A payload integrator is fitting out one crewed spacecraft for an ultraviolet astronomy group. It needs a telescope that photographs the spectra of all the stars in a wide field at once, with two small spectrographs that record the guide star. The telescope sits in a mount that guides on stars. On the ground it stands on a wheeled stand, on which one technician can tilt it for testing, covering and film loading.

The crew returns the film, so it must stay dark whenever it is carried. The instrument works in vacuum. Before that it is handled in a hall, and outdoors in dry weather under covers. A crane lifts it off the stand. The flight mounting and the crew's console are the integrator's own.

| Need | Target or limit |
|---|---|
| Volume | 2 a year |
| Waveband | 200 to 380 nm |
| Entrance aperture | at least 200 mm |
| Focal length | 1,000 mm ± 10 % |
| Field | at least 4.5°, on film 110 mm wide (given) |
| Film with cartridges | 4.3 kg; may be absent in ground tests |
| Guiding travel, three axes | at least 12° each way, at 1°/s |
| Guiding error | 5 arcseconds across the sight line, 30 about it |
| Guide stars | one along the sight line, one 45° away |
| Focus | a 20 K change adds less than 20 µm of blur |
| Ground tilt | at least 60° one way from the zenith, 80° the other |
| Tilt effort | under 50 N by hand; holds 150 N m out of balance without power |
| Mass | instrument 230 kg; with stand 290 kg |
| Size, in any attitude | 1,650 wide, 1,500 deep, 1,600 mm high |
| Supply | 27 V DC, 3.5 A at most |

The designer's answer:

**What the star images ask of the mount**

At 1,000 mm focal length, 5 arcseconds is 24 µm on the film. Thirty arcseconds of roll is 6 µm at the edge of the field. A balanced telescope leaves the drives mainly friction, cable pull and the missing film: 4.3 kg × 9.81 × 0.27 m = 11 N m. The stand has a harder case, 150 N m out of balance at any tilt.

**Choices that set the layout**

| Question | Chosen | Alternative | Why it loses |
|---|---|---|---|
| Telescope | two mirrors behind a full-aperture meniscus | Schmidt camera | its tube is twice the focal length, 2 m, against a 1.6 m height limit |
| Guiding | turn the whole telescope | steer a flat mirror | a 200 mm beam at 45 + 6° needs a flat of 200/cos 51° = 318 mm; it adds a UV reflection, and the field turns on the film |
| Pivots | all axes through one balanced point | pivots at the rear | 100 kg at 150 mm is 147 N m on a small motor |
| Mirror spacing | Invar rods | the aluminium barrel | 480 mm × 23.6 µm/m·K × 2.7 = 31 µm/K of focus, or 146 µm of blur over 20 K |
| Tilt | worm and toothed sector | friction clamp | 150 N m at 80 mm radius and 0.15 friction needs 12.5 kN, and a slip drops the telescope |

Stand tilt, yaw, pitch and roll meet 740 mm above the floor. An outer frame carries an inner ring, the ring a roll cradle, and the cradle the barrel.

**Light path**

The aperture is 240 mm. The primary is 300 mm, because the beam spreads to about 291 mm by the time it arrives from the edge of the field. Worked surface by surface, meniscus and mirrors give 1,000 mm, with the focus 502 mm behind the secondary. The film gate is 88 mm: 2 × atan(44/1000) = 5.0°.

A 4° quartz prism in front spreads every star into a spectrum and bends the light by about 2°. The yaw and pitch sensors therefore look through a 2.05° wedge. Without it the guide star's spectrum would lie 36 mm off the middle of the film, and 20 mm off in the small spectrographs, outside their 12 mm shutters.

The two sensors for the second guide star stand on a table that a worm motor swings out 45° against a stop.

Three Invar rods space the mirrors and three steel blades centre the mirror plate. The rods' share of the focus drift is 480 × 1.2 × 2.7 = 1.6 µm/K. Lenses and prisms lie in silicone, and a vent lets the room between meniscus and prism breathe into the barrel.

**Three guided axes from one drive**

Each axis has the same module: a 10 W motor with a 236:1 gearhead, then 72/18 and 288/18 teeth, 15,104:1 in all.

- **Speed:** 1°/s needs 2,517 rpm. Back-EMF of 13 V plus 0.21 A × 50 Ω makes 24 V, under the 27 V supply.
- **Torque:** 0.6 N m × 64 = 38 N m, rated 35. Yaw and pitch need 11 N m for missing film and up to 6 for the bias spring at the end of its travel, plus friction. In roll the film lies near the axis.
- **Brake:** it slips at 0.006 × 15,104 = 91 N m. That is 1.4 N m at the gearhead, which takes 2.
- **Backlash:** 0.12 mm at 216 mm radius is 115 arcseconds, so a spring holds each axis on one flank.

Yaw and pitch turn on 30 mm trunnions in paired angular-contact bearings. Roll needs bearings that surround the 320 mm barrel: two thin rings, 360 × 400 × 20. The hub's shoulder is skimmed 0.04 mm shorter than the gauged gap between them, which preloads the pair.

**Tilting by hand**

The gear is 28 × 90/18 = 140:1. At about 43 % efficiency, 150 N m takes 2.5 N m at the crank, or 19 N on its 135 mm arm. The tooth force is 150/0.1125 = 1,330 N, about 144 MPa at the pinion's tooth root. A clutch in the crank slips at 3.5 N m, before gears or stop pins yield.

The worm holds by itself only while friction exceeds about 0.08. So a sprung 4 mm pin behind the tilt case drops into the worm's tail at every quarter turn of the crank, 360/140/4 = 0.64° of tilt. One hand holds the pin out while the other cranks, and it must click in before the crank is let go.

The tilt sector's mesh with the pinion can crush fingers, so a fixed guard on the pinion's nose fills both nips. It leaves 2 mm round the teeth and 4 mm beside the sector, too little for a finger, and stays 6 mm clear of the swinging frame.

Spherical bearings and 14 mm holes round M8 screws let the trunnion blocks follow the welded towers.

**Making two a year**

No mould or die pays, so shapes suit stock, laser, lathe and cutter.

| Pieces | Material | Process and what it asks |
|---|---|---|
| Stand rings, uprights, legs | mild steel S235 | tube rolled or sawn, coped, welded; closed tubes get vents |
| Frame, inner ring, cradle, hub, flanges | aluminium 6061-T6 | routed from plate; 11 mm inside corners in the frame's deep pockets |
| Barrel tubes | aluminium 5052-H32 | rolled and welded; seats are cut after welding |
| Housings, brackets, mesh guard, camera | aluminium 6061-T6 | milled from the block |
| Sectors, pinions, worm | alloy steel 42CrMo4 | laser-cut or turned; sectors and pinions hobbed, worm thread-cut |
| Worm wheel, gear wheels | phosphor bronze | turned and hobbed |
| Trunnions | stainless steel 303 | turned, bearing seat and thread in one chucking |
| Rear yoke, trim weights | mild steel S235 | laser-cut |
| Spools, mirror pads | acetal | turned |
| Main cover | aluminium 5052-H32 | spun |

Bought: optics, bearings, motors, brakes, shutters, photomultipliers, connectors, castors.

**Cables that follow without slip rings**

The travel is short, so free loops do. Spare cable for the tilt hangs in the left tower. Three harnesses leave the frame in loops with slack at all end stops together. Two cables pass through 13 mm ways in the hub.

**Assembly and film changes**

The stand is welded and painted first. The optics are bedded in the front section. Cradle and bearings go on the hub, then both halves of the barrel. The yaw and pitch trunnions go in from outside with their bearings on them. Mirror cell, yoke, drives, weights and camera follow, then the instrument is lowered on to the stand.

Camera body, shutter and cartridge come off as one once a plug, two thumb screws and a sprung catch are undone. The shutter is shut without power, so the film should stay dark; light leaks are still to be tested on loaded film. Each small spectrograph's drum is its own cassette.

**Check against the brief**

| Target | Verdict |
|---|---|
| Volume | met; no dedicated moulds or dies |
| Waveband | to be tested; quartz passes it and aluminised mirrors reflect it |
| Aperture, focal length, field | met: 240 mm, 1,000 mm, 5.0° on 110 mm film |
| Film 4.3 kg, on or off | met within 35 N m |
| Travel and speed | met: 15° each way, 1°/s |
| Guiding error | to be tested; 5 arcseconds is 5 µm at the teeth |
| Guide stars | sight line met; the second star is missed by 2°, at 45 − 2.05 = 43° |
| Focus over 20 K | to be tested; about 10 µm expected with plate, pads and camera |
| Ground tilt | met: 70° and 90° |
| Tilt effort | met, 19 N |
| Tilt holding | met once the pin has clicked in: even without friction the worm sees only 150/140 = 1.1 N m, about 200 N on the pin at 5.3 mm radius, or 16 MPa of shear |
| Mass | met: 205 kg, and 260 kg with the stand, whose 55 kg is an estimate to be weighed |
| Size | met: 1,467 wide with the crank outward, 1,349 deep, about 1,440 high on raised jacks |
| Supply | met: drives 0.96, film motors 0.33, shutters 0.26, choppers 0.44, high voltage 0.30 and table 0.22 make 2.5 A, which leaves 1 A for the boards |
| Crane | met with the frame upright: two M12 eyes share 205 kg, and take 340 kg each in a straight pull |
| Outdoors, dry | met: a latched cover and six caps shut the optics |
| Vacuum | open: greases, silicones and plastics need low-outgassing grades; motor heat and the 1,200 V supplies must be tested in vacuum |

Trade-offs I accept:

- The secondary's baffle hides (152/240)² = 40 % of the aperture's area.
- Star images soften toward the edge of the field, to an estimated 57 µm rms; the astronomy group must still say whether its spectra allow that.
- Eleven trim weights of about 2.6 kg are ballast, the price of small motors.
- Hub, cradle and roll bearings are matched and must stay together.
- The tilt sector runs bare, and in transport its teeth and the worm's pin would take every jolt, so a strap through the sector's tail ties the frame down.

Still missed, and not in the model that follows:

- The prism puts the sight line 2.05° off the barrel's axis, toward the sensor table's swing. The table's stop must move to let it out to 47°.
- Launch loads are not covered here. With a crew aboard, pivots, roll bearings, glass and the hold on the guided axes must be worked out before flight for the integrator's loads, which may use up the 25 kg left for the instrument.

design.py (build123d, millimetres) builds the pieces and their assembly, and ends with product, the parts list, where each made piece names the folder of its shop programs. Its other words: bodies: what moves as one, the first standing still; joins: how the copies of a body hold; joints: a tree, each at 0 in the pose drawn; stops: copies that meet at the end of a range; couples: gears, screws, belts and cables; springs: their two ends; cables: drawn only; order: each copy with the way it comes from, and how far; show: about six seconds of the product at work; yearly: how many are made in a year; spec: the ratings, loads, sizes and flows of such a product; drives: what moves each axis; tools: tool points with their payload. Part 1 of 7:

FILE: design.py
"""Ultraviolet observatory: a meniscus telescope in a three-axis guided mount, on its tilting handling stand."""

import math
from functools import cache

from build123d import *


# ---------------------------------------------------------------- sizes
AXIS_HEIGHT = 740                                   # all four axes meet here
TILT, YAW, PITCH, ROLL = 48, 11, 0, 2               # tilt counts from the zenith
TILT_BACK, TILT_FORWARD = 90, 70                    # from stop pin to stop pin
GUIDE_SWING, END_OVERRUN = 15, 0.5                  # each way to the limit switch, and on to the end stop

# Fasteners and fits
PITCHES = {3: 0.5, 4: 0.7, 5: 0.8, 6: 1.0, 8: 1.25, 10: 1.5, 12: 1.75, 20: 2.5}
CLEARANCE = {3: 3.4, 4: 4.5, 5: 5.5, 6: 6.6, 8: 9, 10: 11}
HEADS = {3: (5.5, 2.5), 4: (7, 3), 5: (8.5, 4), 6: (10, 5), 8: (13, 6), 10: (16, 8)}     # ISO 4762: head, key
LEAD_IN, SLIP, PRESS, PLASTIC_PRESS = 0.5, 0.04, 0.03, 0.08
RACE_FIT, PILOT_PLAY = 0.006, 0.1                   # k5 under an inner race; the barrel's pilots, which are cut after welding
SET_SCREWS = {"short": (3, 4), "long": (3, 8), "stout": (4, 5)}     # ISO 4026
DOWEL, DOWEL_PRESS, DOWEL_PLAY = (4, 12), 0.02, 0.02      # ISO 2338, in reamed holes: tight in one piece, sliding in the other
DOWEL_TIGHT, DOWEL_FREE = DOWEL[0] - DOWEL_PRESS, DOWEL[0] + DOWEL_PLAY
SOCKET_THREAD, SMALL_THREAD, SOCKET_PITCH = 12, 8, 1.0      # round connectors, M12 x 1 and M8 x 1
CUTTER_R = 11                                       # inside corners of deep pockets

# Stand
RING_TUBE, STRUT_TUBE, BRACE_TUBE, TUBE_WALL = 35, 32, 28, 3
NOTCH_PLAY, VENT = 0.5, 4
NOTCH_START = 10                                    # a coped end stops so far short of the ring's middle, and its horns keep a land for the weld
HOOP_ARC = 359.95                                   # leaves the root gap of the butt weld
HALF_HOOP_ARC = 180                                 # the lower ring is butt-welded from two halves
UPPER_R, UPPER_Z, LOWER_R, LOWER_Z = 627, 390, 586, 165
UPRIGHT_ANGLES = [a + half for half in (0, 180) for a in (0, 42, 78, 102, 138)]
UPRIGHT_LENGTH = math.hypot(UPPER_R - LOWER_R, UPPER_Z - LOWER_Z)
UPRIGHT_LEAN = math.degrees(math.atan2(UPPER_R - LOWER_R, UPPER_Z - LOWER_Z))
LEG_ANGLE, LEG_SPREAD, BRACE_X, BRACE_RISE = 38, 48, 454, 36
TOWER_X, TOWER_TOP, TOWER_PLATE = 428, 692, (78, 170, 15)
TOWER_PLATE_X = 439
PAD_ANGLES, RING_PAD, RING_PAD_HOLE = (67, 113, 247, 293), (56, 60, 8), 22
CASTOR_HEADINGS = {270: 145, 0: 50, 180: 100, 90: 85}       # place on the ring: where the wheel trails
CASTOR_HEIGHT, CASTOR_WHEEL, CASTOR_WIDTH, CASTOR_TRAIL, CASTOR_STEM = 96, 85, 28, 46, 12
JACK_ANGLES, JACK_THREAD, JACK_BORE = (33, 147, 213, 327), 20, 21
JACK_LIFT, JACK_PAD, JACK_SPIGOT, JACK_COLLAR, JACK_LENGTH, JACK_SLEEVE_Z = 34, (62, 16), 14, (30, 16), 232, 93
TOMMY, TOMMY_Z, CENTRE_HOLE = (6, 80), 222, 5
JACK_FLATS = (13, 16)                               # for a spanner
JACK_THRUST, JACK_NOSE, JACK_PAD_ROOM = (26, 14.2, 1.5), 8, (24, 10)      # the pad swivels under a thrust washer

# Trunnions: the same journal, lock nut and cap screws on the tilt, yaw and pitch axes
PIVOT_BEARING = (30, 55, 26)                        # two 7006 back to back
PIVOT_BORE = PIVOT_BEARING[1] + 0.03                # G6: the pair slides in on its trunnion
TILT_BEARING, TILT_BALL, TILT_RACE_W = (30, 55, 32), 47, 20     # GEH 30, spherical: it follows the welded towers
TILT_BORE, TILT_BORE_SHOULDER = TILT_BEARING[1] - 0.02, 49      # N7
LOCK_NUT, LOCK_NUT_PITCH, TRUNNION_END = (45, 7), 1.5, 8      # KM6
TRUNNION_SHOULDER, TRUNNION_SEAT_Z = 35, 13
TRUNNION_FLANGE, TRUNNION_PILOT, TRUNNION_SUNK, TRUNNION_BORE = (54, 6), (20, 3), (18, 10.5), 10.5
CAP_FLANGE, CAP_BOSS, CAP_SPIGOT, CAP_HOLLOW, CAP_PCD = (78, 5), (56, 8), 5, 47, 67
YAW_CAP_PLATE, YAW_CAP_BOSS = (96, 72, 8), (56, 20)
TILT_FLANGE, TILT_PILOT, TILT_REGISTER, TILT_PCD = (100, 8), (25, 8), 40, 84
TILT_SCREW_ANGLES = (30, 150, 210, 330)
BLOCK_WIDTH, BLOCK_DEPTH, BLOCK_CROWN, BLOCK_FOOT, BLOCK_SCREW_Y = 52, 96, 46, 14, 70
BLOCK_HOLE = 14                                     # round an M8, it takes up 3 mm of the weldment's error each way
BLOCK_OUT = TOWER_X + BLOCK_WIDTH / 2
BLOCK_DROP = AXIS_HEIGHT - TOWER_TOP
ARM_SCREWS = [(x, y) for x in (-39, 39) for y in (-34, 34)]
INLET, INLET_Z, INLET_SCREW_Z = (46, 50, 26), 5, 17
BLANK_PLATE, BLANK_SCREWS = (46, 54, 2), [(x, y) for x in (-16, 16) for y in (-20, 20)]      # on the right block, where the left one has the inlet

# Tilt gear
TILT_MODULE, TILT_SECTOR_TEETH, TILT_PINION_TEETH, WORM_WHEEL_TEETH = 2.5, 90, 18, 28      # sector and pinion within R160, which the guided barrel never enters
TILT_BACKLASH, WORM_BACKLASH = 0.15, 0.3
TILT_CENTRES = TILT_MODULE * (TILT_SECTOR_TEETH + TILT_PINION_TEETH) / 2
TILT_GEAR_ANGLE = 30                                # from +y, about the tilt axis
SECTOR_T, SECTOR_HUB, SECTOR_OVERRUN = 12, 200, 7
SECTOR_TAIL, SECTOR_TAIL_ANGLE, LASHING_EYE = (170, 80), 205, 30      # reach and width; its eye takes the strap that ties the frame down in transport
STOP_PIN, STOP_PIN_R = (16, 32), 80
STOP_DIP = math.degrees(math.asin((BLOCK_DROP - BLOCK_FOOT - STOP_PIN[0] / 2) / STOP_PIN_R))
STOP_ANGLES = (180 + STOP_DIP - TILT_FORWARD, TILT_BACK - STOP_DIP)
TILT_ARM_T, TILT_ARM_HOLE, TILT_ARM_CROWN = 20, 80, 30
NOSE_X, NOSE_D, NOSE_PILOT, NOSE_ENTRY = 394, 46, 40, 8
BUSH = (20, 26, 20, 32, 2)                          # bore, outside, length, flange, its thickness
TILT_PINION_W, SHAFT_PLAY = 16, 0.25
CASE_X = BLOCK_OUT + TILT_ARM_T
CASE_LENGTH, CASE_DEPTH, CASE_TOP, CASE_NECK, CASE_BOTTOM, CASE_HEAD = 200, 96, 56, 62, 90, 58
CASE_HEEL, CASE_LUG, CASE_PLUGS = (64, 98), (108, 13), [(49, 21), (48, 183)]      # long, low; z, radius; y, z
CASE_SCREWS = [(x, y) for x in (-34, 34) for y in (-72, 14)]
CASE_COVER_T, CASE_COVER_SCREWS = 4, [(x, y) for x in (-39, 39) for y in (-80, 38)]
CASE_RECESSES, CASE_RECESS_DEPTH = [(-7, 81, 46, 146), (31, 45, 20, 74)], 9      # y, z, high, long
CASE_RECESS_PLUG = (-4, 112)                        # y, z
WORM_D, WORM_LENGTH, WORM_BODY, WORM_JOURNAL, WORM_BORE = 30, 36, 44, 14, 36
WORM_BEVEL = 4                                      # along the axis, from neck to tip: the thread runs out without a feather edge
WORM_LEAD = math.pi * TILT_MODULE
WORM_HELIX = math.degrees(math.atan(TILT_MODULE / WORM_D))
WORM_CENTRES = (TILT_MODULE * WORM_WHEEL_TEETH + WORM_D) / 2
WORM_Z = CASE_LENGTH - CASE_HEAD / 2
WHEEL_ROOM, WORM_WHEEL_W, WORM_WHEEL_HUB, WORM_WHEEL_BORE, WORM_WHEEL_SIDE = 80, 16, (30, 24), 16, 10
TILT_KEY = (5, 5, 16, 3)                            # DIN 6885: wide, high, long, depth in the shaft
WORM_BUSH_FLANGE, WORM_BUSH_PCD = (54, 6), 45
CRANK_Z, CRANK_T, CRANK_SEAT, CRANK_FLATS, CRANK_LENGTH, CRANK_HANG = 62, 8, 12, 9, 135, 11
CRANK_WIDTH, HANDLE, HANDLE_AXLE = 24, (20, 70), (8, 60)
LOCK_BLOCK, LOCK_BORE, LOCK_HOLE = (36, 56, 18), 16, (4.5, 4)       # its sprung pin enters the worm's tail at every quarter turn
MESH_GUARD, GUARD_GAP = (-31, 10, 84, 30), 2        # from the pinion's axis toward the sector, and away from it; wide; its grip on the nose
GUARD_X, GUARD_SCREW_X = 376, 418                   # clear of the swinging frame; past the nose's bush
CLUTCH_DISC, DISC_SPRING = (32, 2), (25, 12.2, 0.9, 1.1)      # the crank slips at 3.5 N m, before the gears or a stop pin yield

# Outer frame, inner ring and roll cradle
LINK_DEPTH = 80
BACK = LINK_DEPTH / 2
FRAME_SIZE, FRAME_CORNER, FRAME_OPENING, FRAME_OPENING_CORNER, FRAME_EDGE = (740, 700), 150, 560, 70, 5
BEAM_LENGTH, BEAM_Y = 520, 372
FRAME_WALL, FRAME_FLOOR, FRAME_RIB, FRAME_RIB_AT, FRAME_BOSS = 10, 12, 8, 180, 130
EYE_X, EYE_THREAD = 238, 12
CLIP_PLACES = [(-172, -312, 90), (172, -312, 90), (-300, 60, 0)]     # screw x, y; where the clip points
CLIP_SPAN, CLIP_HEIGHT = 26, 10.4
DRIVE_CABLE, P_CLIP = 6, (9, 10, 1)                 # clip: from screw to cable, wide, thick
FRAME_P_CLIPS = [(-190, 360, 270), (-85, 360, 270)]         # on the backs, for the pitch drive's cable: screw x, y; the side on which the cable lies
RING_P_CLIPS = [(-52, 247, 190), (-187, 187, 315)]
SPLITTER, SPLITTER_AT, SPLITTER_SCREW = (56, 44, 30), (-322, 236), 21
BONDING_SCREW = (-110, -312)
RING_INSIDE, RING_OUTSIDE, RING_YAW_FLAT, RING_PITCH_FLAT = 456, 544, 270, 264
RING_POCKET, RING_POCKET_DEPTH, RING_POCKET_ANGLES, RING_POCKET_ARC = 28, 32, (19, 49), 22
ROLL_BEARING, ROLL_SPACING = (360, 400, 20), 30     # two thin-section angular-contact bearings, back to back
ROLL_PLAY = 0.03                                    # h6 and H7: the rings push on to their seats, and are clamped by their faces
ROLL_PRELOAD = 0.04                                 # the hub's shoulder is skimmed so much shorter than the gauged gap between the inner rings: drawn home, the pair has 2 kN
HUB_GAP, CLAMP_NIP = 0.4, 0.1                       # hub and cradle end so far short, so that flanges and clamp rings bear on the rings
CLAMP_RELIEF, CLAMP_RELIEF_ARC = 402, 40            # the rear clamp ring's bore under segment arm and roll post
ROLL_END = ROLL_SPACING / 2 + ROLL_BEARING[2]
CRADLE_END = ROLL_END - CLAMP_NIP
CRADLE_OUTSIDE, CRADLE_SHOULDER, CRADLE_FLAT, CRADLE_BOSS, CLAMP_PCD = 436, 388, 220, 64, 416

# Guiding drives: one servo module, three times
DRIVE_MODULE, SEGMENT_TEETH, OUTPUT_TEETH, DRIVE_BACKLASH = 1.5, 288, 18, 0.06
TRAIN_MODULE, WHEEL_TEETH, MOTOR_TEETH = 1, 72, 18
DRIVE_CENTRES = DRIVE_MODULE * (SEGMENT_TEETH + OUTPUT_TEETH) / 2
MOTOR_X = TRAIN_MODULE * (WHEEL_TEETH + MOTOR_TEETH) / 2
SEGMENT_ARC, SEGMENT_INSIDE, SEGMENT_T, SEGMENT_DROP = 20, 184, 15, 37
SEGMENT_SCREWS = [(195, -36), (195, 36)]
END_PIN, BRACKET_PIN, END_PIN_R = (6, 24), (6, 20), 191
PITCH_FACE, YAW_FACE = 238, 290                     # the module's face, along its axis
ROLL_DRIVE_ANGLE = 10
BRACKET_T, BRACKET_FOOT, BRACKET_SCREW_Y, BRACKET_SCREW_Z = 10, (12, 112, 34), 45, 12
ARM_T, ARM_FOOT, ARM_SCREW_Y, ARM_SCREW_Z, ARM_HEAD = 9, (10, 60, 27), 20, 17, (206, 96)
POST_R, POST_T = 187.5, 15
GEAR_CASE_X, GEAR_CASE_W, GEAR_CASE_H, GEAR_CASE_FLOOR, GEAR_LID_T = (-44, 160), 88, 22, 9, 10
GEAR_CASE_SPIGOT, GEAR_ROOM, MOTOR_PILOT = (34, 3), 78, 22
MOUNT_SCREWS = [(x, y) for x in (-34, 58) for y in (-34, 34)]
GEAR_LID_SCREWS, GEAR_LID_END = [(30, -36), (30, 36)], 72
GEAR_LID_DOWELS = [(-21, -39), (44, 36)]            # reamed in the set-ups that bore the two bearing seats
BAY_COVER_SCREWS = [(x, y) for x in (79, 153) for y in (-35, 35)]
OUTPUT_BEARING, TOP_BEARING = (12, 28, 8), (8, 22, 7)       # 6001, 608
OUTPUT_BORE, TOP_BORE = OUTPUT_BEARING[1] - 0.02, TOP_BEARING[1] - 0.02      # N7
OUTPUT_PINION_Z, OUTPUT_NECK = (-35, -19), 16
DRIVE_KEY = (3, 3, 8, 1.8)
WHEEL_Z, MOTOR_PINION_Z, MOTOR_HUB, MOTOR_SHAFT, MOTOR_FLAT = (11, 19), (10, 20), (14, 27), 6, 2.5
MOTOR, MOTOR_FLANGE, MOTOR_SCREW, MOTOR_TAIL, BRAKE, BRAKE_DISC, BRAKE_PCD = (45, 56), (47, 4), 19.5, (4, 8, 1.5), (40, 14), (20, 3, 6), 30
POT, POT_PILOT, POT_SHAFT, POT_SLOT, POT_SCREW_Y = (22, 20), 16, 6, (3, 4), 16
BAY_X, BAY, BAY_LEDGE, BAY_WELL = 115, (62, 76), 7, (48, 3)
SERVO_BOARD, SERVO_BOARD_SCREWS, BOARD_T = (58, 72), [(x, y) for x in (-23, 23) for y in (-30, 30)], 1.6
LID_SOCKET, LID_LEAD_HOLE, LEAD_HOLE, PLUG_HOLE = (128, 0), (94, 0), 10, 18      # a lead's plug passes the grommet in the larger hole
LIMIT, LIMIT_SET_BACK, LIMIT_SCREW = (44, 12, 10), 27, 12
LIMIT_MAGNET, MAGNET_SUNK = (6, 3), 2               # two on each segment; at the limit, the edge of one comes under the Hall switch's middle
BIAS_SPRING, BIAS_COILS, BIAS_FREE = (14, 1.6), 36, 82        # keeps yaw and pitch on one flank of their teeth, with 2 to 6 N m
BRACKET_ANCHOR, ARM_ANCHOR, ANCHOR_D, ANCHOR_THREAD = (70, -48), (165, 35), 5, 7
ANCHOR_REACH = (SEGMENT_DROP - BRACKET_T) / 2
ROLL_SPRING, ROLL_COILS, ROLL_FREE = (14, 1.2), 55, 90        # does the same for roll
SEGMENT_ANCHOR, EAR_REACH, EAR_ANGLE, EAR_WIDTH = (192, 65), 270, 65, 24
ROLL_BRACKET_R, ROLL_BRACKET_SCREWS, MESH_SETTING = 148, [(162, -18), (162, 18)], 4      # slots, to set the backlash with a feeler gauge

# Barrel; z runs along the sight line from the meeting point of the axes
BARREL_D, BARREL_WALL, TUBE_PLAY = 320, 6, 0.8
BARREL_BORE = BARREL_D - 2 * BARREL_WALL
HUB_RECESS, HUB_FLANGE, TUBE_SOCKET = 3, (372, 20), 3
HUB_PCD, HUB_SCREWS, HUB_WAY_ANGLES, HUB_WAY, ACCESS_HOLE = 342, 8, (282, 258), 13, 9
TUBE_START = ROLL_END + HUB_FLANGE[1] - TUBE_SOCKET
COLLAR_Z, COLLAR_T, COLLAR_BORE, FRONT_D = 280, 20, 280, 330
DECK = COLLAR_Z + COLLAR_T
CELL_HEIGHT, CELL_SPIGOT, CELL_SEAT, CELL_PCD, CELL_SCREWS = 45, 20, 6, 312, 8
FRONT_RING_T, FRONT_LIP, APERTURE, OPTIC_D = 10, (285, 8), 240, 256
MENISCUS_T, MENISCUS_R, SPACER_T = 26, (300, 314.4), 4        # achromatic from 200 to 380 nm
PRISM_WEDGE, PRISM_T, PRISM_RIM, PRISM_RING = 4, 17, 8, (246, 3)
BEDDING = 4                                         # silicone so thick swells as fast as the gap between quartz and aluminium opens
CELL_VENT, SPACER_NOTCH, BEDDING_WAY = 3, (6, 2), 8     # the room between meniscus and prism breathes into the barrel through these
SECONDARY, SECONDARY_R, SECONDARY_STUB = (140, 17), 3252, (20, 10)      # a focal length of 1000
SECONDARY_BAFFLE = (148, 80)                        # with the primary's baffle, it hides the sky from the whole gate
SECONDARY_REBATE, BAFFLE_LIP = (128, 4), 2          # the baffle's lip lies in this rebate, caught between mirror and meniscus
SECONDARY_BEDDING, SECONDARY_GRIP = round(BEDDING * SECONDARY[0] / OPTIC_D, 1), 14
COVER, COVER_T, COVER_EDGE, GRIP = (290, 17), 2, 8, (46, 18)
LATCH_ANGLES, LATCH_WIDTH, LATCH_LENGTH, LATCH_T, LATCH_LIP, LATCH_SLIDE = (-128, -52), 20, 74, 10, (135, 7), 11
REAR_FLANGE_Z, REAR_FLANGE, REAR_RIM, CELL_GAP, MIRROR_PLATE_T = 176, (362, 12), 8, 4, 20
RIM_Z = REAR_FLANGE_Z + REAR_FLANGE[1] + REAR_RIM
MIRROR_PLATE_Z = RIM_Z + CELL_GAP
ROD, ROD_PCD, ROD_ENTRY = (8, 525), 340, 15         # three Invar rods space the mirrors: the focus drifts 1.5 um/K
FLEXURE, FLEXURE_ANGLES, FLEXURE_ARC = (12, 1), (60, 180, 300), 24      # three blades centre the mirror cell, and leave it to the rods endwise
FLEXURE_DOWEL, FLEXURE_DOWEL_DEPTH, FLEXURE_LUG = 9, 10, (32, 22)       # a dowel stands so far beyond the screw at each end
REAR_FACE = MIRROR_PLATE_Z + MIRROR_PLATE_T
YOKE_T, YOKE_GAP, YOKE_NOTCH, YOKE_PCD, YOKE_ANGLES = 15, 3, 22, 344, (76, 136, 196, 226, 256, 316)
YOKE_Z, YOKE_FOOT = REAR_FACE + YOKE_GAP, REAR_FLANGE_Z + REAR_FLANGE[1]
YOKE_FACE, YOKE_SPACER = YOKE_Z + YOKE_T, (16, 8.4, YOKE_Z - YOKE_FOOT)
PRIMARY, PRIMARY_HOLE, PRIMARY_R, PRIMARY_PAD, PRIMARY_PAD_PCD, PAD_SPIGOT = (300, 45), 112, 1550, (30, 5), 210, 12
BAFFLE_BORE, BAFFLE_COLLAR, BAFFLE_LENGTH, BAFFLE_PCD, BAFFLE_RING = 96, (128, 5), 290, 104, (112, 3)
WEIGHT_R, WEIGHT_EDGE, WEIGHT_LENGTH, WEIGHT_T, WEIGHT_STUDS = 162, 70, 250, 20, [(-24, 120), (24, 120)]
WEIGHTS_ABOVE, WEIGHTS_BELOW = 4, 7

# Film camera
CAMERA, CAMERA_SCREWS, CAMERA_EAR_X, GATE = (272, 132, 24), [(x, y) for x in (-100, 100) for y in (-44, 44)], 124, 92
CAMERA_CORNER, CAMERA_THUMB_SCREW = 24, 35
CAMERA_STUD, STUD_SPIGOT, STUD_GROOVE = (10, 22), (8, 12), (7, 10, 15)
CAMERA_STUDS = [(118, -32), (-118, -32)]            # both to one side: the camera goes on one way only
CATCH_THREAD, CATCH_PIN, CATCH_STROKE = (8, 10), 4, 4
SHUTTER, SHUTTER_WAY, MOTOR_WAY_X = (122, 12), (30, 12), 118
CARTRIDGE, CARTRIDGE_WALL, CARTRIDGE_FLOOR, CARTRIDGE_LID_T = (208, 128, 56), 8, 5, 4
LID_REBATE, LID_BOSS, BOW = 3, (24, 14), (88, 38, 10)         # the handle: centres, height, bar
CARTRIDGE_LID_SCREWS = [(x, y) for x in (-98, 98) for y in (-58, 58)]
FILM_WIDTH, FILM_T, FILM_PLAY, SPOOL_D, SPOOL_X, SPOOL_PIN = 110, 0.2, 0.1, 44, 67, (6, 14)
SPOOL_PIN_THREAD, SPOOL_PIN_HEAD, COIN_SLOT = 8, (16, 4.5), (3, 2)
SPOOL_LENGTH = CARTRIDGE[1] - 2 * CARTRIDGE_WALL - 2 * SHAFT_PLAY
SPOOL_Z = CARTRIDGE_FLOOR + FILM_T + FILM_PLAY + SPOOL_D / 2
SPOOL_WELL, SPOOL_KEY, SPOOL_KEY_IN = (44, 3), (5, 30), 9     # the well leaves room for 2 m of wound film
PLATEN, PLATEN_HUB, PLATEN_PIN, PLATEN_PIN_Z, PLATEN_SPRING, PLATEN_SPRING_FREE = (94, 111.5, 4), (24, 12), (10, 45), 4, (14, 1.2), 30
FILM_RELIEF = (94, 1)                               # wide, deep: the emulsion rides on two edge rails, beside the frame
PLATEN_EDGE = 2                                     # round, where the film runs under it
FILM_MOTOR, FILM_MOTOR_PILOT, FILM_MOTOR_SCREW, FILM_MOTOR_SHAFT = (35, 24), 12, 22, (6, 25)

# Star sensors
TOP_X, TOP_Y, TOP_BLOCK, TOP_BLOCK_H, TOP_BLOCK_BORE, TOP_SCREW = 46, 270, 88, 92, 70, 35
TOP_COVER, TOP_COVER_Z, TOP_COVER_SCREWS = (86, 74, 12), 42, [(x, y) for x in (-30, 30) for y in (-20, 20)]      # on the right block only
TOP_TUBE, TOP_APERTURE, TOP_LENS, TOP_CAP, CAP_MIRROR = (78, 136), 60, (64, 12), (87, 16), (36, 2)
CAP_VENT_PCD = 56
TABLE, TABLE_PIVOT_Y, TABLE_PLAY, TABLE_RIM, TABLE_WINDOW_Y = (190, 92), 296, 0.05, 14, 217
TABLE_SWING = 45                                    # stowed, the top sensors lie along the sight line; swung out, they see the roll star
TABLE_BUSH, TABLE_PIVOT, TABLE_PIVOT_DEPTH = (10, 12, 12, 18, 1), (10, 32), 17      # bush: bore, outside, length, flange, its thickness
TABLE_PIN, TABLE_PIN_X, TABLE_FLATS = (4, 20), 87, (8, 16)      # the drive shaft's cross pin, and the flats that enter the motor
TABLE_FLATS_PLAY = 0.2                              # off the shaft; the motor takes it up as it drives the table against either stop
TABLE_LUG_X, TABLE_LUG_Y, TABLE_MOTOR_SCREWS = 134, 286, [(-22, 0), (-38, 0)]       # the motor hangs outboard of the left post, behind the shoulder
TABLE_GEAR, TABLE_GEAR_SHIFT, TABLE_MOTOR, TABLE_WORM, TABLE_OUTPUT = (80, 40, 32), -6, (28, 45), 18, (16, 24)
SENSOR_FLANGE_T, SENSOR_SPIGOT, SPIGOT_PLAY, LENS_DEPTH, GLUE_GAP = 6, 3, 0.15, 24, 0.2
LENS_BEDDING, LENS_GRIP = 1, 6                      # the silicone round the sensors' and spectrographs' glass: thick, high
CHOPPER, PHOTOMULTIPLIER, DETECTOR_CAN = (50, 24), (30, 70), (60, 100)
BORESIGHT = 1                                       # three set screws shift a chopper so far each way
WIRE_WAY, WIRE_WAY_R, WIRE_WAY_DEPTH, CHOPPER_WAY_Z = 10, 15, 50, 17
POST, POST_WALL, POST_SCREW_Z, POST_CAP_T, SUPPLY = (40, 180), 3, (20, 70), 10, (33.8, 80)
SHOULDER_TURN, SHOULDER_H, SHOULDER_FLOOR, SHOULDER_WALL = 56, 100, 12, 7    # turn: from the top, each way
SHOULDER_OUTLINE = [(212, -160), (285, -160), (326, -95), (326, 92), (212, 92)]
SHOULDER_SCREWS = [(222, -150), (222, 82), (316, 82)]
SHOULDER_NECK = (-70, 20)
SENSOR_U, HOOD_V, CAN_V, SHOULDER_SOCKET = 269, 35, -65, (258, -132)
HOOD, HOOD_FLANGE, HOOD_SCREW, HOOD_PILOT, HOOD_APERTURE, HOOD_LENS = (98, 94), 104, 43, 88, 80, (84, 14)
HOOD_CAP, HOOD_KNOB, HOOD_CAP_TURNS, HOOD_CAP_SCREW_Z = (112, 15), (34, 8), (-34, -45), 6
CAN, CAN_TIP, CAN_SHOULDER, CAN_FLANGE, CAN_PCD, CAN_PILOT = (76, 104), 42, 52, (92, 4), 84, 56
FOLD_MIRROR, FOLD_POCKET, SUPPLY_AT = 50, 2, (278, -109)
CROWN_GLASS, TOP_FOCUS, HOOD_FOCUS, REAR_FOCUS = 1.517, 240, 263, -160      # objective and rear lens, 187 apart, make a telephoto of 500
# The three quartz prisms all have their thick edge toward +y, and bend the light by 1.89 to 2.21 degrees. A wedge before each yaw and pitch
# sensor bends it by the mean of that, the same way: the guide star's spectrum lies in the middle of the gate and of both small shutters.
SIGHT_OFFSET, SIGHT_WEDGE, SIGHT_WEDGE_DEPTH, HOOD_LENS_DEPTH = 2.05, (88, 11), 14.5, 29
REAR_LENS, REAR_LENS_DEPTH, HOLDER_SCREW = (30, 3), 16.5, 18
VANE, VANE_V, VANE_FOOT, VANE_SLOT, VANE_SCREW_Z = (26, 140, 2), 56, 58, (108, 32, 10), (8, 22)      # slot: height, length, width
WING_OUTLINE = [(222, 20), (262, -20), (306, -20), (330, 66), (222, 66)]
WING_T, WING_SCREWS, WING_SOCKET, WING_EYE = 8, [(240, 52), (262, 52)], (256, 18), (296, 14)
AMP_AT, AMP_BOX, AMP_WALL, AMP_LID_T = (228, -120), (64, 110, 38), 5, 2
AMP_SCREWS, AMP_WAY = [(242, -135), (242, -105)], (254, -120)
TABLE_SOCKET = (231, 40)                            # under the left shoulder, for the table's motor
AMP_BOARD, AMP_BOARD_SCREWS, AMP_LID_SCREWS = (50, 84), [(0, -36), (0, 36)], [(x, y) for x in (-24, 24) for y in (-49, 49)]
AMP_HEADERS = [(0, -24), (-11, 23), (11, 23)]       # on the board: harness, shoulder sensor, top sensor

# Spectrographs
DRUM_AT, DRUM, DRUM_Z, DRUM_BORE, DRUM_FLOOR, DRUM_LID_T, DRUM_PCD = (192, -242), (198, 32), 228, 168, 15, 8, 182
DRUM_REBATE = (193, 3)                              # centres the lid and traps the light
DRUM_R, DRUM_ANGLE = math.hypot(*DRUM_AT), math.degrees(math.atan2(DRUM_AT[1], DRUM_AT[0]))
DRUM_SCREW_ANGLES = [180 + way * a for way in (-1, 1) for a in (54, 90, 126, 162)]
DRUM_UNDER_ANGLES = (156, 204)                      # where the block covers the lid, its screws come from below
DRUM_ARM, DRUM_ARM_SCREWS = (280, 60, 22), [(236, -18), (236, 18), (264, 0)]
FILM_WHEEL, FILM_WHEEL_HUB, FILM_RING, FILM_STEP = (164, 4), (22, 11), (160, 112), 0.6      # the step centres the film by feel
KNOB_OFFSET, KNOB_BASE, KNOB = 58, (48, 8), (28, 24)
SPECTRO_AT, SPECTRO_BLOCK_SHIFT, SPECTRO_BLOCK, NECK, LIGHT_HOLE = (159, -182), 22, (60, 38), (56, 42), 30
SPECTRO_BLOCK_SCREWS, NECK_PCD = [(-28, -16), (28, -16)], 43
SPECTRO_TOP_SCREWS = [(-30, -46), (30, -46)]
LID_BAR, LID_BAR_AT = (40, 10, 5), (30, -34)        # on the right drum's lid only
SPECTRO_BOX, SPECTRO_WALL, SPECTRO_END, SPECTRO_LID_T, SPECTRO_LID_FLANGE = (83, 72, 143), 5, 12, 1.5, 17
SPECTRO_LID_SCREW_Z, SPECTRO_LID_SCREW_Y = (24, 71.5, 119), 10
SPECTRO_HOOD, SPECTRO_HOOD_SCREWS, SPECTRO_CAP = (86, 76, 20), [(x, y) for x in (-33, 33) for y in (-27, 27)], (94, 5, 5.5)
GRATING, SPECTRO_SHUTTER = (60, 12), (36, 12, 14)
SPECTRO_MIRROR, SPECTRO_SECONDARY, SPECTRO_RADII = (60, 10), (32, 8), (300, 170)      # a Cassegrain of 564, the same at all wavelengths
STEM_FLANGE, STEM_BODY, STEM_TUBE, STEM_RING = (54, 4), 32, (24, 19, 68), (22, 2.5)
NECK_SLEEVE, SLEEVE_COLLAR, STEM_NIP = (7, 4.3), (10, 1.5), 0.02      # steel takes the neck screws' preload past the acetal, which the collars only nip
NECK_PILOT = 2                                      # the neck enters the box so far
SPECTRO_PORT = (SPECTRO_MIRROR[0] + 1, SPECTRO_END + 2)       # stem and mirror go in by it
TAIL, TAIL_X, TAIL_Y, TAIL_SCREWS = (100, 58, 26, 20), -56, -38, [(12, -17), (12, 17)]      # long, wide at root and tip, thick; its root from the drum's middle

# Junction drum under the barrel
JUNCTION_Y, JUNCTION_Z, JUNCTION, JUNCTION_BORE, JUNCTION_FLOOR = -322, 187, (124, 22), 106, 6
JUNCTION_PCD, JUNCTION_LID_T, JUNCTION_BOSS, JUNCTION_BOSS_AT = 115, 4, (52, 9), (16, 16)
JUNCTION_PLUGS, JUNCTION_SMALL_PLUGS = (189, 171, 0), (78, 114, 102)      # feed, left drum, right drum; roll module, camera, thermostat
LUG_T, LUG_ROOT, LUG_WIDTH, LUG_R, LUG_SCREWS = 20, 70, 156, (232, 304), [(-22, -290), (22, -290)]
JUNCTION_BOARD, JUNCTION_BOARD_SCREWS, BOARD_SPACER = 100, [(0, -42), (0, 42)], (6, 2)
JUNCTION_HEADERS = [(38, 0), (-39, 0), (-31, -21), (16, 33), (-31, 21), (-16, 36)]        # on the board, one for each of the six sockets
VALVE_AT, THERMOSTAT_AT = (52, -256), (-62, -254)
PURGE_WAY, PURGE_DEPTH = 11.5, 12                   # dry gas runs from the valve through the lug into the barrel, and leaks out at its joints
PURGE_SPOT = (13, 4.5)                              # spot face in the lug's saddle, square to the way


# ---------------------------------------------------------------- features that many pieces share
UP = (Align.CENTER, Align.CENTER, Align.MIN)
DOWN = (Align.CENTER, Align.CENTER, Align.MAX)
FLIP = Rot(180, 0, 0)


def polar(radius, angle):
    return radius * math.cos(math.radians(angle)), radius * math.sin(math.radians(angle))


def circle(pcd, count, start=0):
    """Points of a bolt circle."""
    return [polar(pcd / 2, start + 360 * k / count) for k in range(count)]


def square(half):
    return [(x, y) for x in (-half, half) for y in (-half, half)]


def top(points, z=0):
    """Places on a face that looks up."""
    return [Pos(x, y, z) for x, y in points]


def under(points, z=0):
    """Places on a face that looks down."""
    return [Pos(x, y, z) * FLIP for x, y in points]


def within(frames, places):
    return [frame * place for frame in frames for place in places]


def radial(angle, radius, z=0):
    """A place on the side of a piece: z points outward, y along the piece's axis."""
    return Rot(0, 0, angle) * Pos(radius, 0, z) * Plane.YZ.location


CENTRE = [(0, 0)]


def drill(places, d, depth):
    with Locations(*places):
        Cylinder(d / 2, depth, align=DOWN, mode=Mode.SUBTRACT)


def clear(places, size, depth, sunk=0):
    """Clearance holes for screws, counterbored by sunk."""
    drill(places, CLEARANCE[size], depth)
    if sunk:
        drill(places, HEADS[size][0] + 1.5, sunk)


def core_hole(size, pitch):
    return round(size - pitch + 0.01, 1)


def tap(places, size, depth, pitch=None):
    """Blind threads: the core hole runs three pitches deeper."""
    pitch = pitch or PITCHES[size]
    drill(places, size, depth)
    drill(places, core_hole(size, pitch), depth + 3 * pitch)


def seat(places, d, depth):
    """A fitting bore with its lead-in."""
    drill(places, d, depth)
    with Locations(*places):
        Cone(d / 2, d / 2 + LEAD_IN, LEAD_IN, align=DOWN, mode=Mode.SUBTRACT)


def half_section(*corners):
    """What is revolved about Z: corners are (diameter, z), or (diameter, z, chamfer)."""
    points, at = [], [Vector(c[0] / 2, c[1]) for c in corners]
    for k, corner in enumerate(corners):
        if len(corner) == 2:
            points.append(at[k])
        else:
            points += [at[k] + (other - at[k]).normalized() * corner[2] for other in (at[k - 1], at[(k + 1) % len(at)])]
    with BuildSketch(Plane.XZ) as sketch:
        with BuildLine():
            Polyline(*points, close=True)
        make_face()
    return sketch.sketch


def outline(points, radius=0, plane=Plane.XY):
    """A polygon, with all corners rounded."""
    with BuildSketch(plane) as sketch:
        with BuildLine():
            Polyline(*points, close=True)
        make_face()
        if radius:
            fillet(sketch.vertices(), radius)
    return sketch.sketch


def plate(length, width, corner, at=(0, 0), z=0):
    with BuildSketch(Plane.XY.offset(z)) as sketch:
        with Locations(at):
            RectangleRounded(length, width, corner)
    return sketch.sketch


def annulus(outside, inside, z=0):
    with BuildSketch(Plane.XY.offset(z)) as sketch:
        Circle(outside / 2)
        Circle(inside / 2, mode=Mode.SUBTRACT)
    return sketch.sketch


def sharp_corners(sketch):
    """The vertices at which a sketch's edges don't run on smoothly."""
    ends = [(e.position_at(t), e.tangent_at(t)) for e in sketch.edges() for t in (0, 1)]
    ways = lambda v: [way for at, way in ends if (at - Vector(v)).length < 1e-4]
    return [v for v in sketch.vertices() if abs(ways(v)[0].dot(ways(v)[-1])) < 0.999]


def square_flange(side, reach, z, thickness):
    """Mills the round flange of a turned piece square."""
    with BuildSketch(Plane.XY.offset(z)) as waste:
        Circle(reach)
        RectangleRounded(side[0], side[1], 6, mode=Mode.SUBTRACT)
    extrude(waste.sketch, thickness, mode=Mode.SUBTRACT)


def tip_diameter(module, teeth):
    return module * (teeth + 2)


def tooth_gaps(module, teeth, backlash, z=0, gaps=None, turn=0):
    """The gaps that a 20 degree hob leaves, the first of them on +X; gaps: which ones."""
    radius, angle, tip = module * teeth / 2, math.radians(20), 0.38 * module
    depth, half = 1.25 * module - tip, math.pi * module / 4 + backlash / 2
    corner = half - depth * math.tan(angle) - tip / math.cos(angle)

    def cut_by(reach, slope, rolled):
        x, y = reach * math.cos(slope), radius - reach * math.sin(slope)
        return math.hypot(x, y), math.degrees(math.atan2(x, y) - rolled / radius)

    flank = [cut_by(depth / math.sin(s) + tip, s, depth / math.tan(s) - corner) for s in map(math.radians, (90, 62, 42, 28))]
    past_tip = radius * math.sin(angle) - math.sqrt((radius + 1.2 * module) ** 2 - (radius * math.cos(angle)) ** 2)
    flank += [cut_by(reach, angle, reach / math.cos(angle) - half) for reach in (1.5 * module, 0.7 * module, 0, past_tip / 2, past_tip)]
    left, right = ([polar(r, way * a) for r, a in flank] for way in (1, -1))
    with BuildSketch() as gap:
        with BuildLine():
            Spline(*left)
            Polyline(left[-1], (left[-1][0] + module / 4, 0), right[-1])
            Spline(*right)
            Line(left[0], right[0])
        make_face()
    return Sketch([Pos(0, 0, z) * Rot(0, 0, turn + 360 * k / teeth) * gap.face() for k in gaps or range(teeth)])


def cut_teeth(module, teeth, backlash, z0, z1, gaps=None):
    extrude(tooth_gaps(module, teeth, backlash, z0, gaps), z1 - z0, dir=(0, 0, 1), mode=Mode.SUBTRACT)


def meshing(teeth, turn, other_teeth, toward):
    """The turn of a wheel that lies at the angle toward from one with that turn, tooth in gap."""
    return toward + 180 - (180 - (toward - turn) * teeth) % 360 / other_teeth


def shaft_keyway(key, shaft, z):
    """A round-ended keyway on +X, about z."""
    with BuildSketch(radial(0, shaft / 2 - key[3], z)) as way:
        SlotOverall(key[2] + key[0], key[0], rotation=90)
    extrude(way.sketch, key[1], mode=Mode.SUBTRACT)


def hub_keyway_top(key, bore):
    return bore / 2 - key[3] + key[1] + 0.2


def hub_keyway(key, bore, z0, z1):
    with Locations((0, 0, z0)):
        Box(hub_keyway_top(key, bore), key[0], z1 - z0, align=(Align.MIN, Align.CENTER, Align.MIN), mode=Mode.SUBTRACT)


# ---------------------------------------------------------------- stand
def hoop(radius, arc, holes, hole_d, depth):
    with BuildPart() as part:
        with BuildSketch(Plane.XZ):
            with Locations((radius, 0)):
                Circle(RING_TUBE / 2)
                Circle(RING_TUBE / 2 - TUBE_WALL, mode=Mode.SUBTRACT)
        revolve(axis=Axis.Z, revolution_arc=arc)
        drill(under([polar(radius, a) for a in holes], -RING_TUBE / 2 - 1), hole_d, depth)
    return part.part


@cache
def make_upper_ring():
    return hoop(UPPER_R, HOOP_ARC, [90], VENT, 3 * TUBE_WALL)


@cache
def make_lower_ring():
    return hoop(LOWER_R, HALF_HOOP_ARC, JACK_ANGLES[:2], JACK_BORE, RING_TUBE + 2)


def notch(at, along, d):
    """Copes a tube's end to the tube that it is welded to."""
    with Locations(Plane(at, z_dir=along)):
        Cylinder(d / 2, 8 * d, mode=Mode.SUBTRACT)


def vent(tube_d, z):
    drill([radial(180, tube_d / 2 + 1, z)], VENT, 2 * TUBE_WALL)


@cache
def make_upright():
    with BuildPart() as part:
        extrude(annulus(STRUT_TUBE, STRUT_TUBE - 2 * TUBE_WALL, NOTCH_START), UPRIGHT_LENGTH - 2 * NOTCH_START)
        for z in (0, UPRIGHT_LENGTH):
            notch((0, 0, z), (0, 1, 0), RING_TUBE + NOTCH_PLAY)
        vent(STRUT_TUBE, UPRIGHT_LENGTH / 2)
    return part.part


class Strut:
    """A tube from another tube (at foot, running along) up to the underside of a tower plate."""

    def __init__(self, foot, head, along, d, notch_d):
        foot, way = Vector(foot), Vector(head) - Vector(foot)
        self.d, self.notch_d, self.length = d, notch_d, way.length
        self.lean = way.get_angle(Vector(0, 0, 1))
        way = way.normalized()
        plane = Plane(foot, x_dir=Vector(0, 0, 1) - way * way.Z, z_dir=way)
        self.place, self.along = plane.location, plane.to_local_coords(foot + Vector(along))


def strut(s):
    with BuildPart() as part:
        extrude(annulus(s.d, s.d - 2 * TUBE_WALL), s.length + s.d)
        split(bisect_by=Plane(Pos(0, 0, s.length) * Rot(0, s.lean, 0)), keep=Keep.BOTTOM)
        notch((0, 0, 0), s.along, s.notch_d)
        vent(s.d, s.length / 2)
    return part.part


TOWER_UNDERSIDE = TOWER_TOP - TOWER_PLATE[2]
LEGS = {hand: Strut((*polar(UPPER_R, hand * LEG_ANGLE), UPPER_Z), (TOWER_X, hand * LEG_SPREAD, TOWER_UNDERSIDE),
                    (*polar(1, hand * LEG_ANGLE + 90), 0), STRUT_TUBE, RING_TUBE + 2 * NOTCH_PLAY) for hand in (1, -1)}
UPRIGHT_WAY = Vector(UPPER_R - LOWER_R, 0, UPPER_Z - LOWER_Z).normalized()
BRACE = Strut(Vector(LOWER_R, 0, LOWER_Z) + UPRIGHT_WAY * BRACE_RISE, (BRACE_X, 0, TOWER_UNDERSIDE), UPRIGHT_WAY, BRACE_TUBE, STRUT_TUBE)


@cache
def make_left_hand_leg():
    return strut(LEGS[1])


@cache
def make_right_hand_leg():
    return strut(LEGS[-1])


@cache
def make_brace():
    return strut(BRACE)


@cache
def make_tower_plate():
    with BuildPart() as part:
        extrude(plate(*TOWER_PLATE[:2], 6), TOWER_PLATE[2])
        drill(under([(TOWER_X - TOWER_PLATE_X, y) for y in (-BLOCK_SCREW_Y, BLOCK_SCREW_Y)]), 8, TOWER_PLATE[2])
    return part.part


@cache
def make_ring_pad():
    with BuildPart() as part:
        extrude(plate(*RING_PAD[:2], 6), RING_PAD[2])
        drill(under([(-RING_PAD_HOLE, 0)]), 8, RING_PAD[2])
    return part.part


@cache
def make_castor_socket():
    bottom = CASTOR_HEIGHT - LOWER_Z
    with BuildPart() as part:
        revolve(half_section((0, bottom), (STRUT_TUBE, bottom, 1), (STRUT_TUBE, -NOTCH_START), (0, -NOTCH_START)), Axis.Z)
        tap(under(CENTRE, bottom), CASTOR_STEM, 24)
        notch((0, 0, 0), (0, 1, 0), RING_TUBE + NOTCH_PLAY)
    return part.part


JACK_NUT_Z = (JACK_SLEEVE_Z - LOWER_Z, JACK_SLEEVE_Z - LOWER_Z + 30)


@cache
def make_jack_sleeve():
    bottom, thread_end = JACK_NUT_Z
    with BuildPart() as part:
        revolve(half_section((JACK_THREAD, bottom), (STRUT_TUBE, bottom, 1), (STRUT_TUBE, -NOTCH_START), (JACK_BORE, -NOTCH_START),
                             (JACK_BORE, thread_end), (JACK_THREAD, thread_end)), Axis.Z)
        notch((0, 0, 0), (0, 1, 0), RING_TUBE + NOTCH_PLAY)
    return part.part


JACK_THREAD_Z = (JACK_COLLAR[1] + 6, TOMMY_Z - 10)


@cache
def jack_screw_blank():
    (collar, high), (start, end), core = JACK_COLLAR, JACK_THREAD_Z, JACK_THREAD - 4
    with BuildPart() as part:
        revolve(half_section((0, -JACK_NOSE), (JACK_SPIGOT - SLIP, -JACK_NOSE, LEAD_IN), (JACK_SPIGOT - SLIP, 0), (collar, 0, 1), (collar, high, 1), (core, high), (core, start),
                             (JACK_THREAD, start), (JACK_THREAD, end, 1.5), (core, end), (core, JACK_LENGTH, 1), (CENTRE_HOLE, JACK_LENGTH),
                             (0, JACK_LENGTH - CENTRE_HOLE / 2 / math.tan(math.radians(30)))), Axis.Z)
        drill([radial(0, core / 2, TOMMY_Z)], TOMMY[0] - PRESS, core)
        tap(under(CENTRE, -JACK_NOSE), 6, 13)
    return part.part


def flats(across, z0, z1, turn=0):
    """Two flats on a shaft's end, parallel to the direction turn."""
    with PolarLocations(across / 2, 2, turn + 90), Locations((0, 0, z0)):
        Box(across, 2 * across, z1 - z0, align=(Align.MIN, Align.CENTER, Align.MIN), mode=Mode.SUBTRACT)


@cache
def make_jack_screw():
    with BuildPart() as part:
        add(jack_screw_blank())
        flats(JACK_FLATS[0], JACK_LENGTH - JACK_FLATS[1], JACK_LENGTH)
    return part.part


@cache
def make_jack_pad():
    (d, high), (room, deep) = JACK_PAD, JACK_PAD_ROOM
    with BuildPart() as part:
        revolve(half_section((room, 0), (d, 0, 1), (d, high / 2), (JACK_COLLAR[0] + 6, high), (JACK_SPIGOT, high, LEAD_IN), (JACK_SPIGOT, deep), (room, deep)), Axis.Z)
    return part.part


# ---------------------------------------------------------------- trunnions
def journal(z, bearing, fit):
    """Corners of a trunnion from its bearing's shoulder at z to its end: seat, relief, M30 x 1.5."""
    d, end = bearing[0], z + bearing[2]
    return [(TRUNNION_SHOULDER, z), (d + fit, z), (d + fit, end - 2), (d - 2.5, end - 2), (d - 2.5, end + 1), (d, end + 1), (d, end + TRUNNION_END, 1), (0, end + TRUNNION_END)]


def nut_thread(z, bearing):
    return z + bearing[2] + 1, z + bearing[2] + TRUNNION_END


CAP_SCREWS = circle(CAP_PCD, 4, 45)
TILT_SCREWS = [polar(TILT_PCD / 2, a) for a in TILT_SCREW_ANGLES]
TILT_SEAT_Z = TOWER_X - TILT_BEARING[2] / 2 - FRAME_SIZE[0] / 2
TILT_CAP_SPIGOT = (BLOCK_WIDTH - TILT_RACE_W) / 2
TRUNNION_LENGTH = TRUNNION_SEAT_Z + PIVOT_BEARING[2] + TRUNNION_END
YAW_CAP_SPIGOT = BEAM_Y - RING_YAW_FLAT - TRUNNION_SEAT_Z - PIVOT_BEARING[2]


@cache
def make_trunnion():
    """Goes in with its bearings and nut on it, and is held by one screw; a puller on the nut's thread draws it out again."""
    (pilot, deep), (flange, thick), floor = TRUNNION_PILOT, TRUNNION_FLANGE, TRUNNION_LENGTH - TRUNNION_SUNK[1]
    with BuildPart() as part:
        revolve(half_section((0, -deep), (pilot - SLIP, -deep, LEAD_IN), (pilot - SLIP, 0), (flange, 0, LEAD_IN), (flange, thick, LEAD_IN),
                             (TRUNNION_SHOULDER, thick), *journal(TRUNNION_SEAT_Z, PIVOT_BEARING, RACE_FIT)), Axis.Z)
        drill(top(CENTRE, TRUNNION_LENGTH), *TRUNNION_SUNK)
        drill(top(CENTRE, floor), TRUNNION_BORE, floor + deep)
    return part.part


@cache
def make_tilt_trunnion():
    (pilot, deep), (flange, thick) = TILT_PILOT, TILT_FLANGE
    with BuildPart() as part:
        revolve(half_section((0, -deep), (pilot - SLIP, -deep, LEAD_IN), (pilot - SLIP, 0), (flange, 0), (flange, thick, LEAD_IN), (TILT_REGISTER - SLIP, thick),
                             (TILT_REGISTER - SLIP, thick + SECTOR_T, LEAD_IN), (TRUNNION_SHOULDER, thick + SECTOR_T), *journal(TILT_SEAT_Z, TILT_BEARING, -SLIP / 2)), Axis.Z)
        clear(top(TILT_SCREWS, thick), 8, thick)
    return part.part

def cap_section(spigot, flange, boss):
    """The spigot is faced to suit, and presses on the bearing's outer ring; the hollow clears the lock nut."""
    d, roof = PIVOT_BEARING[1] - 0.4, boss[1] - 3.5
    return half_section((CAP_HOLLOW, -spigot), (d, -spigot, LEAD_IN), (d, 0), (flange[0], 0), (*flange, LEAD_IN), (boss[0], flange[1]),
                        (*boss, (boss[1] - flange[1]) / 3), (0, boss[1]), (0, roof), (CAP_HOLLOW, roof))


def round_cap(spigot):
    with BuildPart() as part:
        revolve(cap_section(spigot, CAP_FLANGE, CAP_BOSS), Axis.Z)
        clear(top(CAP_SCREWS, CAP_FLANGE[1]), 4, CAP_FLANGE[1])
    return part.part


@cache
def make_bearing_cap():
    return round_cap(CAP_SPIGOT)


@cache
def make_tilt_cap():
    return round_cap(TILT_CAP_SPIGOT)


@cache
def make_yaw_cap():
    length, width, thick = YAW_CAP_PLATE
    with BuildPart() as part:
        revolve(cap_section(YAW_CAP_SPIGOT, (math.hypot(length, width) - 2, thick), YAW_CAP_BOSS), Axis.Z)
        square_flange((length, width), length, 0, thick)
        clear(top(CAP_SCREWS, thick), 4, thick)
    return part.part


def trunnion_pad(face):
    """Pilot and thread for a trunnion on that face; the pilot ends in its drill's point."""
    (pilot, deep), size = TRUNNION_PILOT, 10
    seat([face], pilot, deep + 1)
    tap([face], size, 27)
    with Locations(face * Pos(0, 0, -deep - 1)):
        Cone(size / 2, (pilot - LEAD_IN) / 2, 0.3 * (pilot - LEAD_IN - size), align=DOWN, mode=Mode.SUBTRACT)


def bearing_bore(face, depth, d=PIVOT_BORE):
    seat([face], d, depth)
    tap(within([face], top(CAP_SCREWS)), 4, 9)


INLET_SCREWS = [(0, -INLET_SCREW_Z), (0, INLET_SCREW_Z)]
BLOCK_FEET = [Pos(x, BLOCK_FOOT - BLOCK_DROP, -BLOCK_WIDTH / 2) * Rot(-90, 0, 0) for x in (-BLOCK_SCREW_Y, BLOCK_SCREW_Y)]


@cache
def make_trunnion_block():
    """Stands on its side: z runs outward along the tilt axis, and ends at 0; y is up."""
    half, foot, sole = BLOCK_DEPTH / 2, TOWER_PLATE[1] / 2, -BLOCK_DROP
    with BuildPart() as part:
        with BuildSketch() as side:
            Polygon((-foot, sole), (foot, sole), (foot, sole + BLOCK_FOOT), (half, sole + BLOCK_FOOT), (half, BLOCK_CROWN),
                    (-half, BLOCK_CROWN), (-half, sole + BLOCK_FOOT), (-foot, sole + BLOCK_FOOT), align=None)
            fillet([v for v in side.vertices() if abs(v.X) < foot - 1], 8)
        extrude(amount=-BLOCK_WIDTH)
        bearing_bore(Pos(), TILT_CAP_SPIGOT + TILT_RACE_W, TILT_BORE)
        drill(top(CENTRE), TILT_BORE_SHOULDER, BLOCK_WIDTH)
        tap(top(ARM_SCREWS), 6, 12)
        drill(BLOCK_FEET, BLOCK_HOLE, BLOCK_FOOT)
        tap(within([INLET_FACE], top(INLET_SCREWS)), 4, 9)
        tap(within([BLANK_FACE], top(BLANK_SCREWS)), 4, 8)
    return part.part


INLET_FACE = Pos(BLOCK_DEPTH / 2, INLET_Z, -BLOCK_WIDTH / 2) * Rot(0, 90, 0)
BLANK_FACE = Pos(-BLOCK_DEPTH / 2, INLET_Z, -BLOCK_WIDTH / 2) * Rot(0, -90, 0)


@cache
def make_blanking_plate():
    length, width, thick = BLANK_PLATE
    with BuildPart() as part:
        extrude(plate(length, width, 4), thick)
        clear(under(BLANK_SCREWS), 4, thick)
    return part.part


# ---------------------------------------------------------------- tilt gear: crank, worm, wheel, pinion, sector
SECTOR_ENDS = (TILT_GEAR_ANGLE - TILT_FORWARD - SECTOR_OVERRUN, TILT_GEAR_ANGLE + TILT_BACK + SECTOR_OVERRUN)
STOP_PINS = [polar(STOP_PIN_R, a) for a in STOP_ANGLES]


def tooth_centre(angle, teeth):
    """The middle of the tooth nearest to that angle."""
    return (math.floor(angle * teeth / 360) + 0.5) * 360 / teeth


def gaps_between(start, end, teeth):
    return range(math.ceil(start * teeth / 360), math.floor(end * teeth / 360) + 1)


@cache
def tilt_sector_blank():
    tip, (start, end) = tip_diameter(TILT_MODULE, TILT_SECTOR_TEETH) / 2, (tooth_centre(a, TILT_SECTOR_TEETH) for a in SECTOR_ENDS)
    with BuildPart() as part:
        with BuildSketch():
            with BuildLine():
                CenterArc((0, 0), tip, start, end - start)
                Polyline(polar(tip, end), (0, 0), polar(tip, start))
            make_face()
            Circle(SECTOR_HUB / 2)
        extrude(amount=SECTOR_T)
        drill(under(CENTRE), TILT_REGISTER, SECTOR_T)
        clear(under(TILT_SCREWS), 8, SECTOR_T)
        drill(under(STOP_PINS), STOP_PIN[0] - PRESS, SECTOR_T)
    return part.part


@cache
def make_tilt_sector():
    start, end = (tooth_centre(a, TILT_SECTOR_TEETH) for a in SECTOR_ENDS)
    with BuildPart() as part:
        add(tilt_sector_blank())
        cut_teeth(TILT_MODULE, TILT_SECTOR_TEETH, TILT_BACKLASH, 0, SECTOR_T, gaps_between(start, end, TILT_SECTOR_TEETH))
    return part.part


@cache
def make_sector_tail():
    """Welded to the sector's hub when the teeth are cut."""
    with BuildPart() as part:
        with BuildSketch():
            with Locations((SECTOR_TAIL[0] / 2, 0)):
                SlotCenterToCenter(*SECTOR_TAIL)
            Circle(SECTOR_HUB / 2, mode=Mode.SUBTRACT)
        extrude(amount=SECTOR_T)
        drill(under([(SECTOR_TAIL[0], 0)]), LASHING_EYE, SECTOR_T)
    return part.part


TILT_GEAR_AT = polar(TILT_CENTRES, TILT_GEAR_ANGLE)


@cache
def make_tilt_arm():
    """Carries the tilt gear on the right trunnion block."""
    (x, y), half, low = TILT_GEAR_AT, CASE_DEPTH / 2, 2 - BLOCK_DROP
    with BuildPart() as part:
        extrude(outline([(-BLOCK_DEPTH / 2, low), (x + half, low), (x + half, y + TILT_ARM_CROWN), (x - half, y + TILT_ARM_CROWN),
                         (-BLOCK_DEPTH / 2, BLOCK_CROWN)], 8), TILT_ARM_T, dir=(0, 0, 1))
        drill(under(CENTRE), TILT_ARM_HOLE, TILT_ARM_T)
        clear(under(ARM_SCREWS + [(x + u, y + v) for u, v in CASE_SCREWS]), 6, TILT_ARM_T)
        seat(under([TILT_GEAR_AT]), NOSE_PILOT, TILT_ARM_T)
    return part.part


@cache
def make_tilt_nose():
    shoulder, end = BLOCK_OUT - NOSE_X, CASE_X + NOSE_ENTRY - NOSE_X
    with BuildPart() as part:
        revolve(half_section((BUSH[1], 0, LEAD_IN), (NOSE_D, 0, 1), (NOSE_D, shoulder), (NOSE_PILOT + 2 * PRESS, shoulder), (NOSE_PILOT + 2 * PRESS, shoulder + TILT_ARM_T),
                             (NOSE_PILOT - 0.1, shoulder + TILT_ARM_T), (NOSE_PILOT - 0.1, end, LEAD_IN), (BUSH[1], end)), Axis.Z)
        tap([radial(TILT_GEAR_ANGLE + a, NOSE_D / 2, GUARD_SCREW_X - NOSE_X) for a in (90, 270)], 5, 8)
    return part.part


GUARD_FACES = [radial(a, MESH_GUARD[2] / 2, GUARD_SCREW_X - GUARD_X) for a in (90, 270)]


@cache
def make_mesh_guard():
    """Fills both nips between sector and pinion, so that no finger gets in; x points away from the tilt axis."""
    (near, far, wide, grip), mesh = MESH_GUARD, NOSE_X - GUARD_X
    with BuildPart() as part:
        extrude(plate(far - near, wide, 4, ((near + far) / 2, 0)), mesh + grip)
        drill(under([(-TILT_CENTRES, 0)]), tip_diameter(TILT_MODULE, TILT_SECTOR_TEETH) + 2 * GUARD_GAP, mesh)
        drill(under(CENTRE), tip_diameter(TILT_MODULE, TILT_PINION_TEETH) + 2 * GUARD_GAP, mesh)
        drill(under(CENTRE), NOSE_D + PILOT_PLAY, mesh + grip)
        clear(GUARD_FACES, 5, wide / 2)
    return part.part


WHEEL_FLOOR = WORM_Z - WORM_WHEEL_SIDE - BUSH[4] - SHAFT_PLAY
WORM_AXIS = Pos(0, -WORM_CENTRES, WORM_Z) * Rot(0, -90, 0)
WORM_FACES = [WORM_AXIS * turn * Pos(0, 0, CASE_DEPTH / 2) for turn in (Pos(), Rot(0, 180, 0))]
WORM_BUSH_SCREWS = circle(WORM_BUSH_PCD, 2, 90)
CASE_PLUG_FACES = [Pos(0, y, 0) * radial(180, CASE_DEPTH / 2, z) for y, z in CASE_PLUGS + [(-CASE_NECK - 3, CASE_LUG[0])]]     # screws shut its tooling holes
CASE_PLUG_FACES += [Pos(0, CASE_RECESS_PLUG[0], 0) * radial(180, CASE_DEPTH / 2 - CASE_RECESS_DEPTH, CASE_RECESS_PLUG[1])]
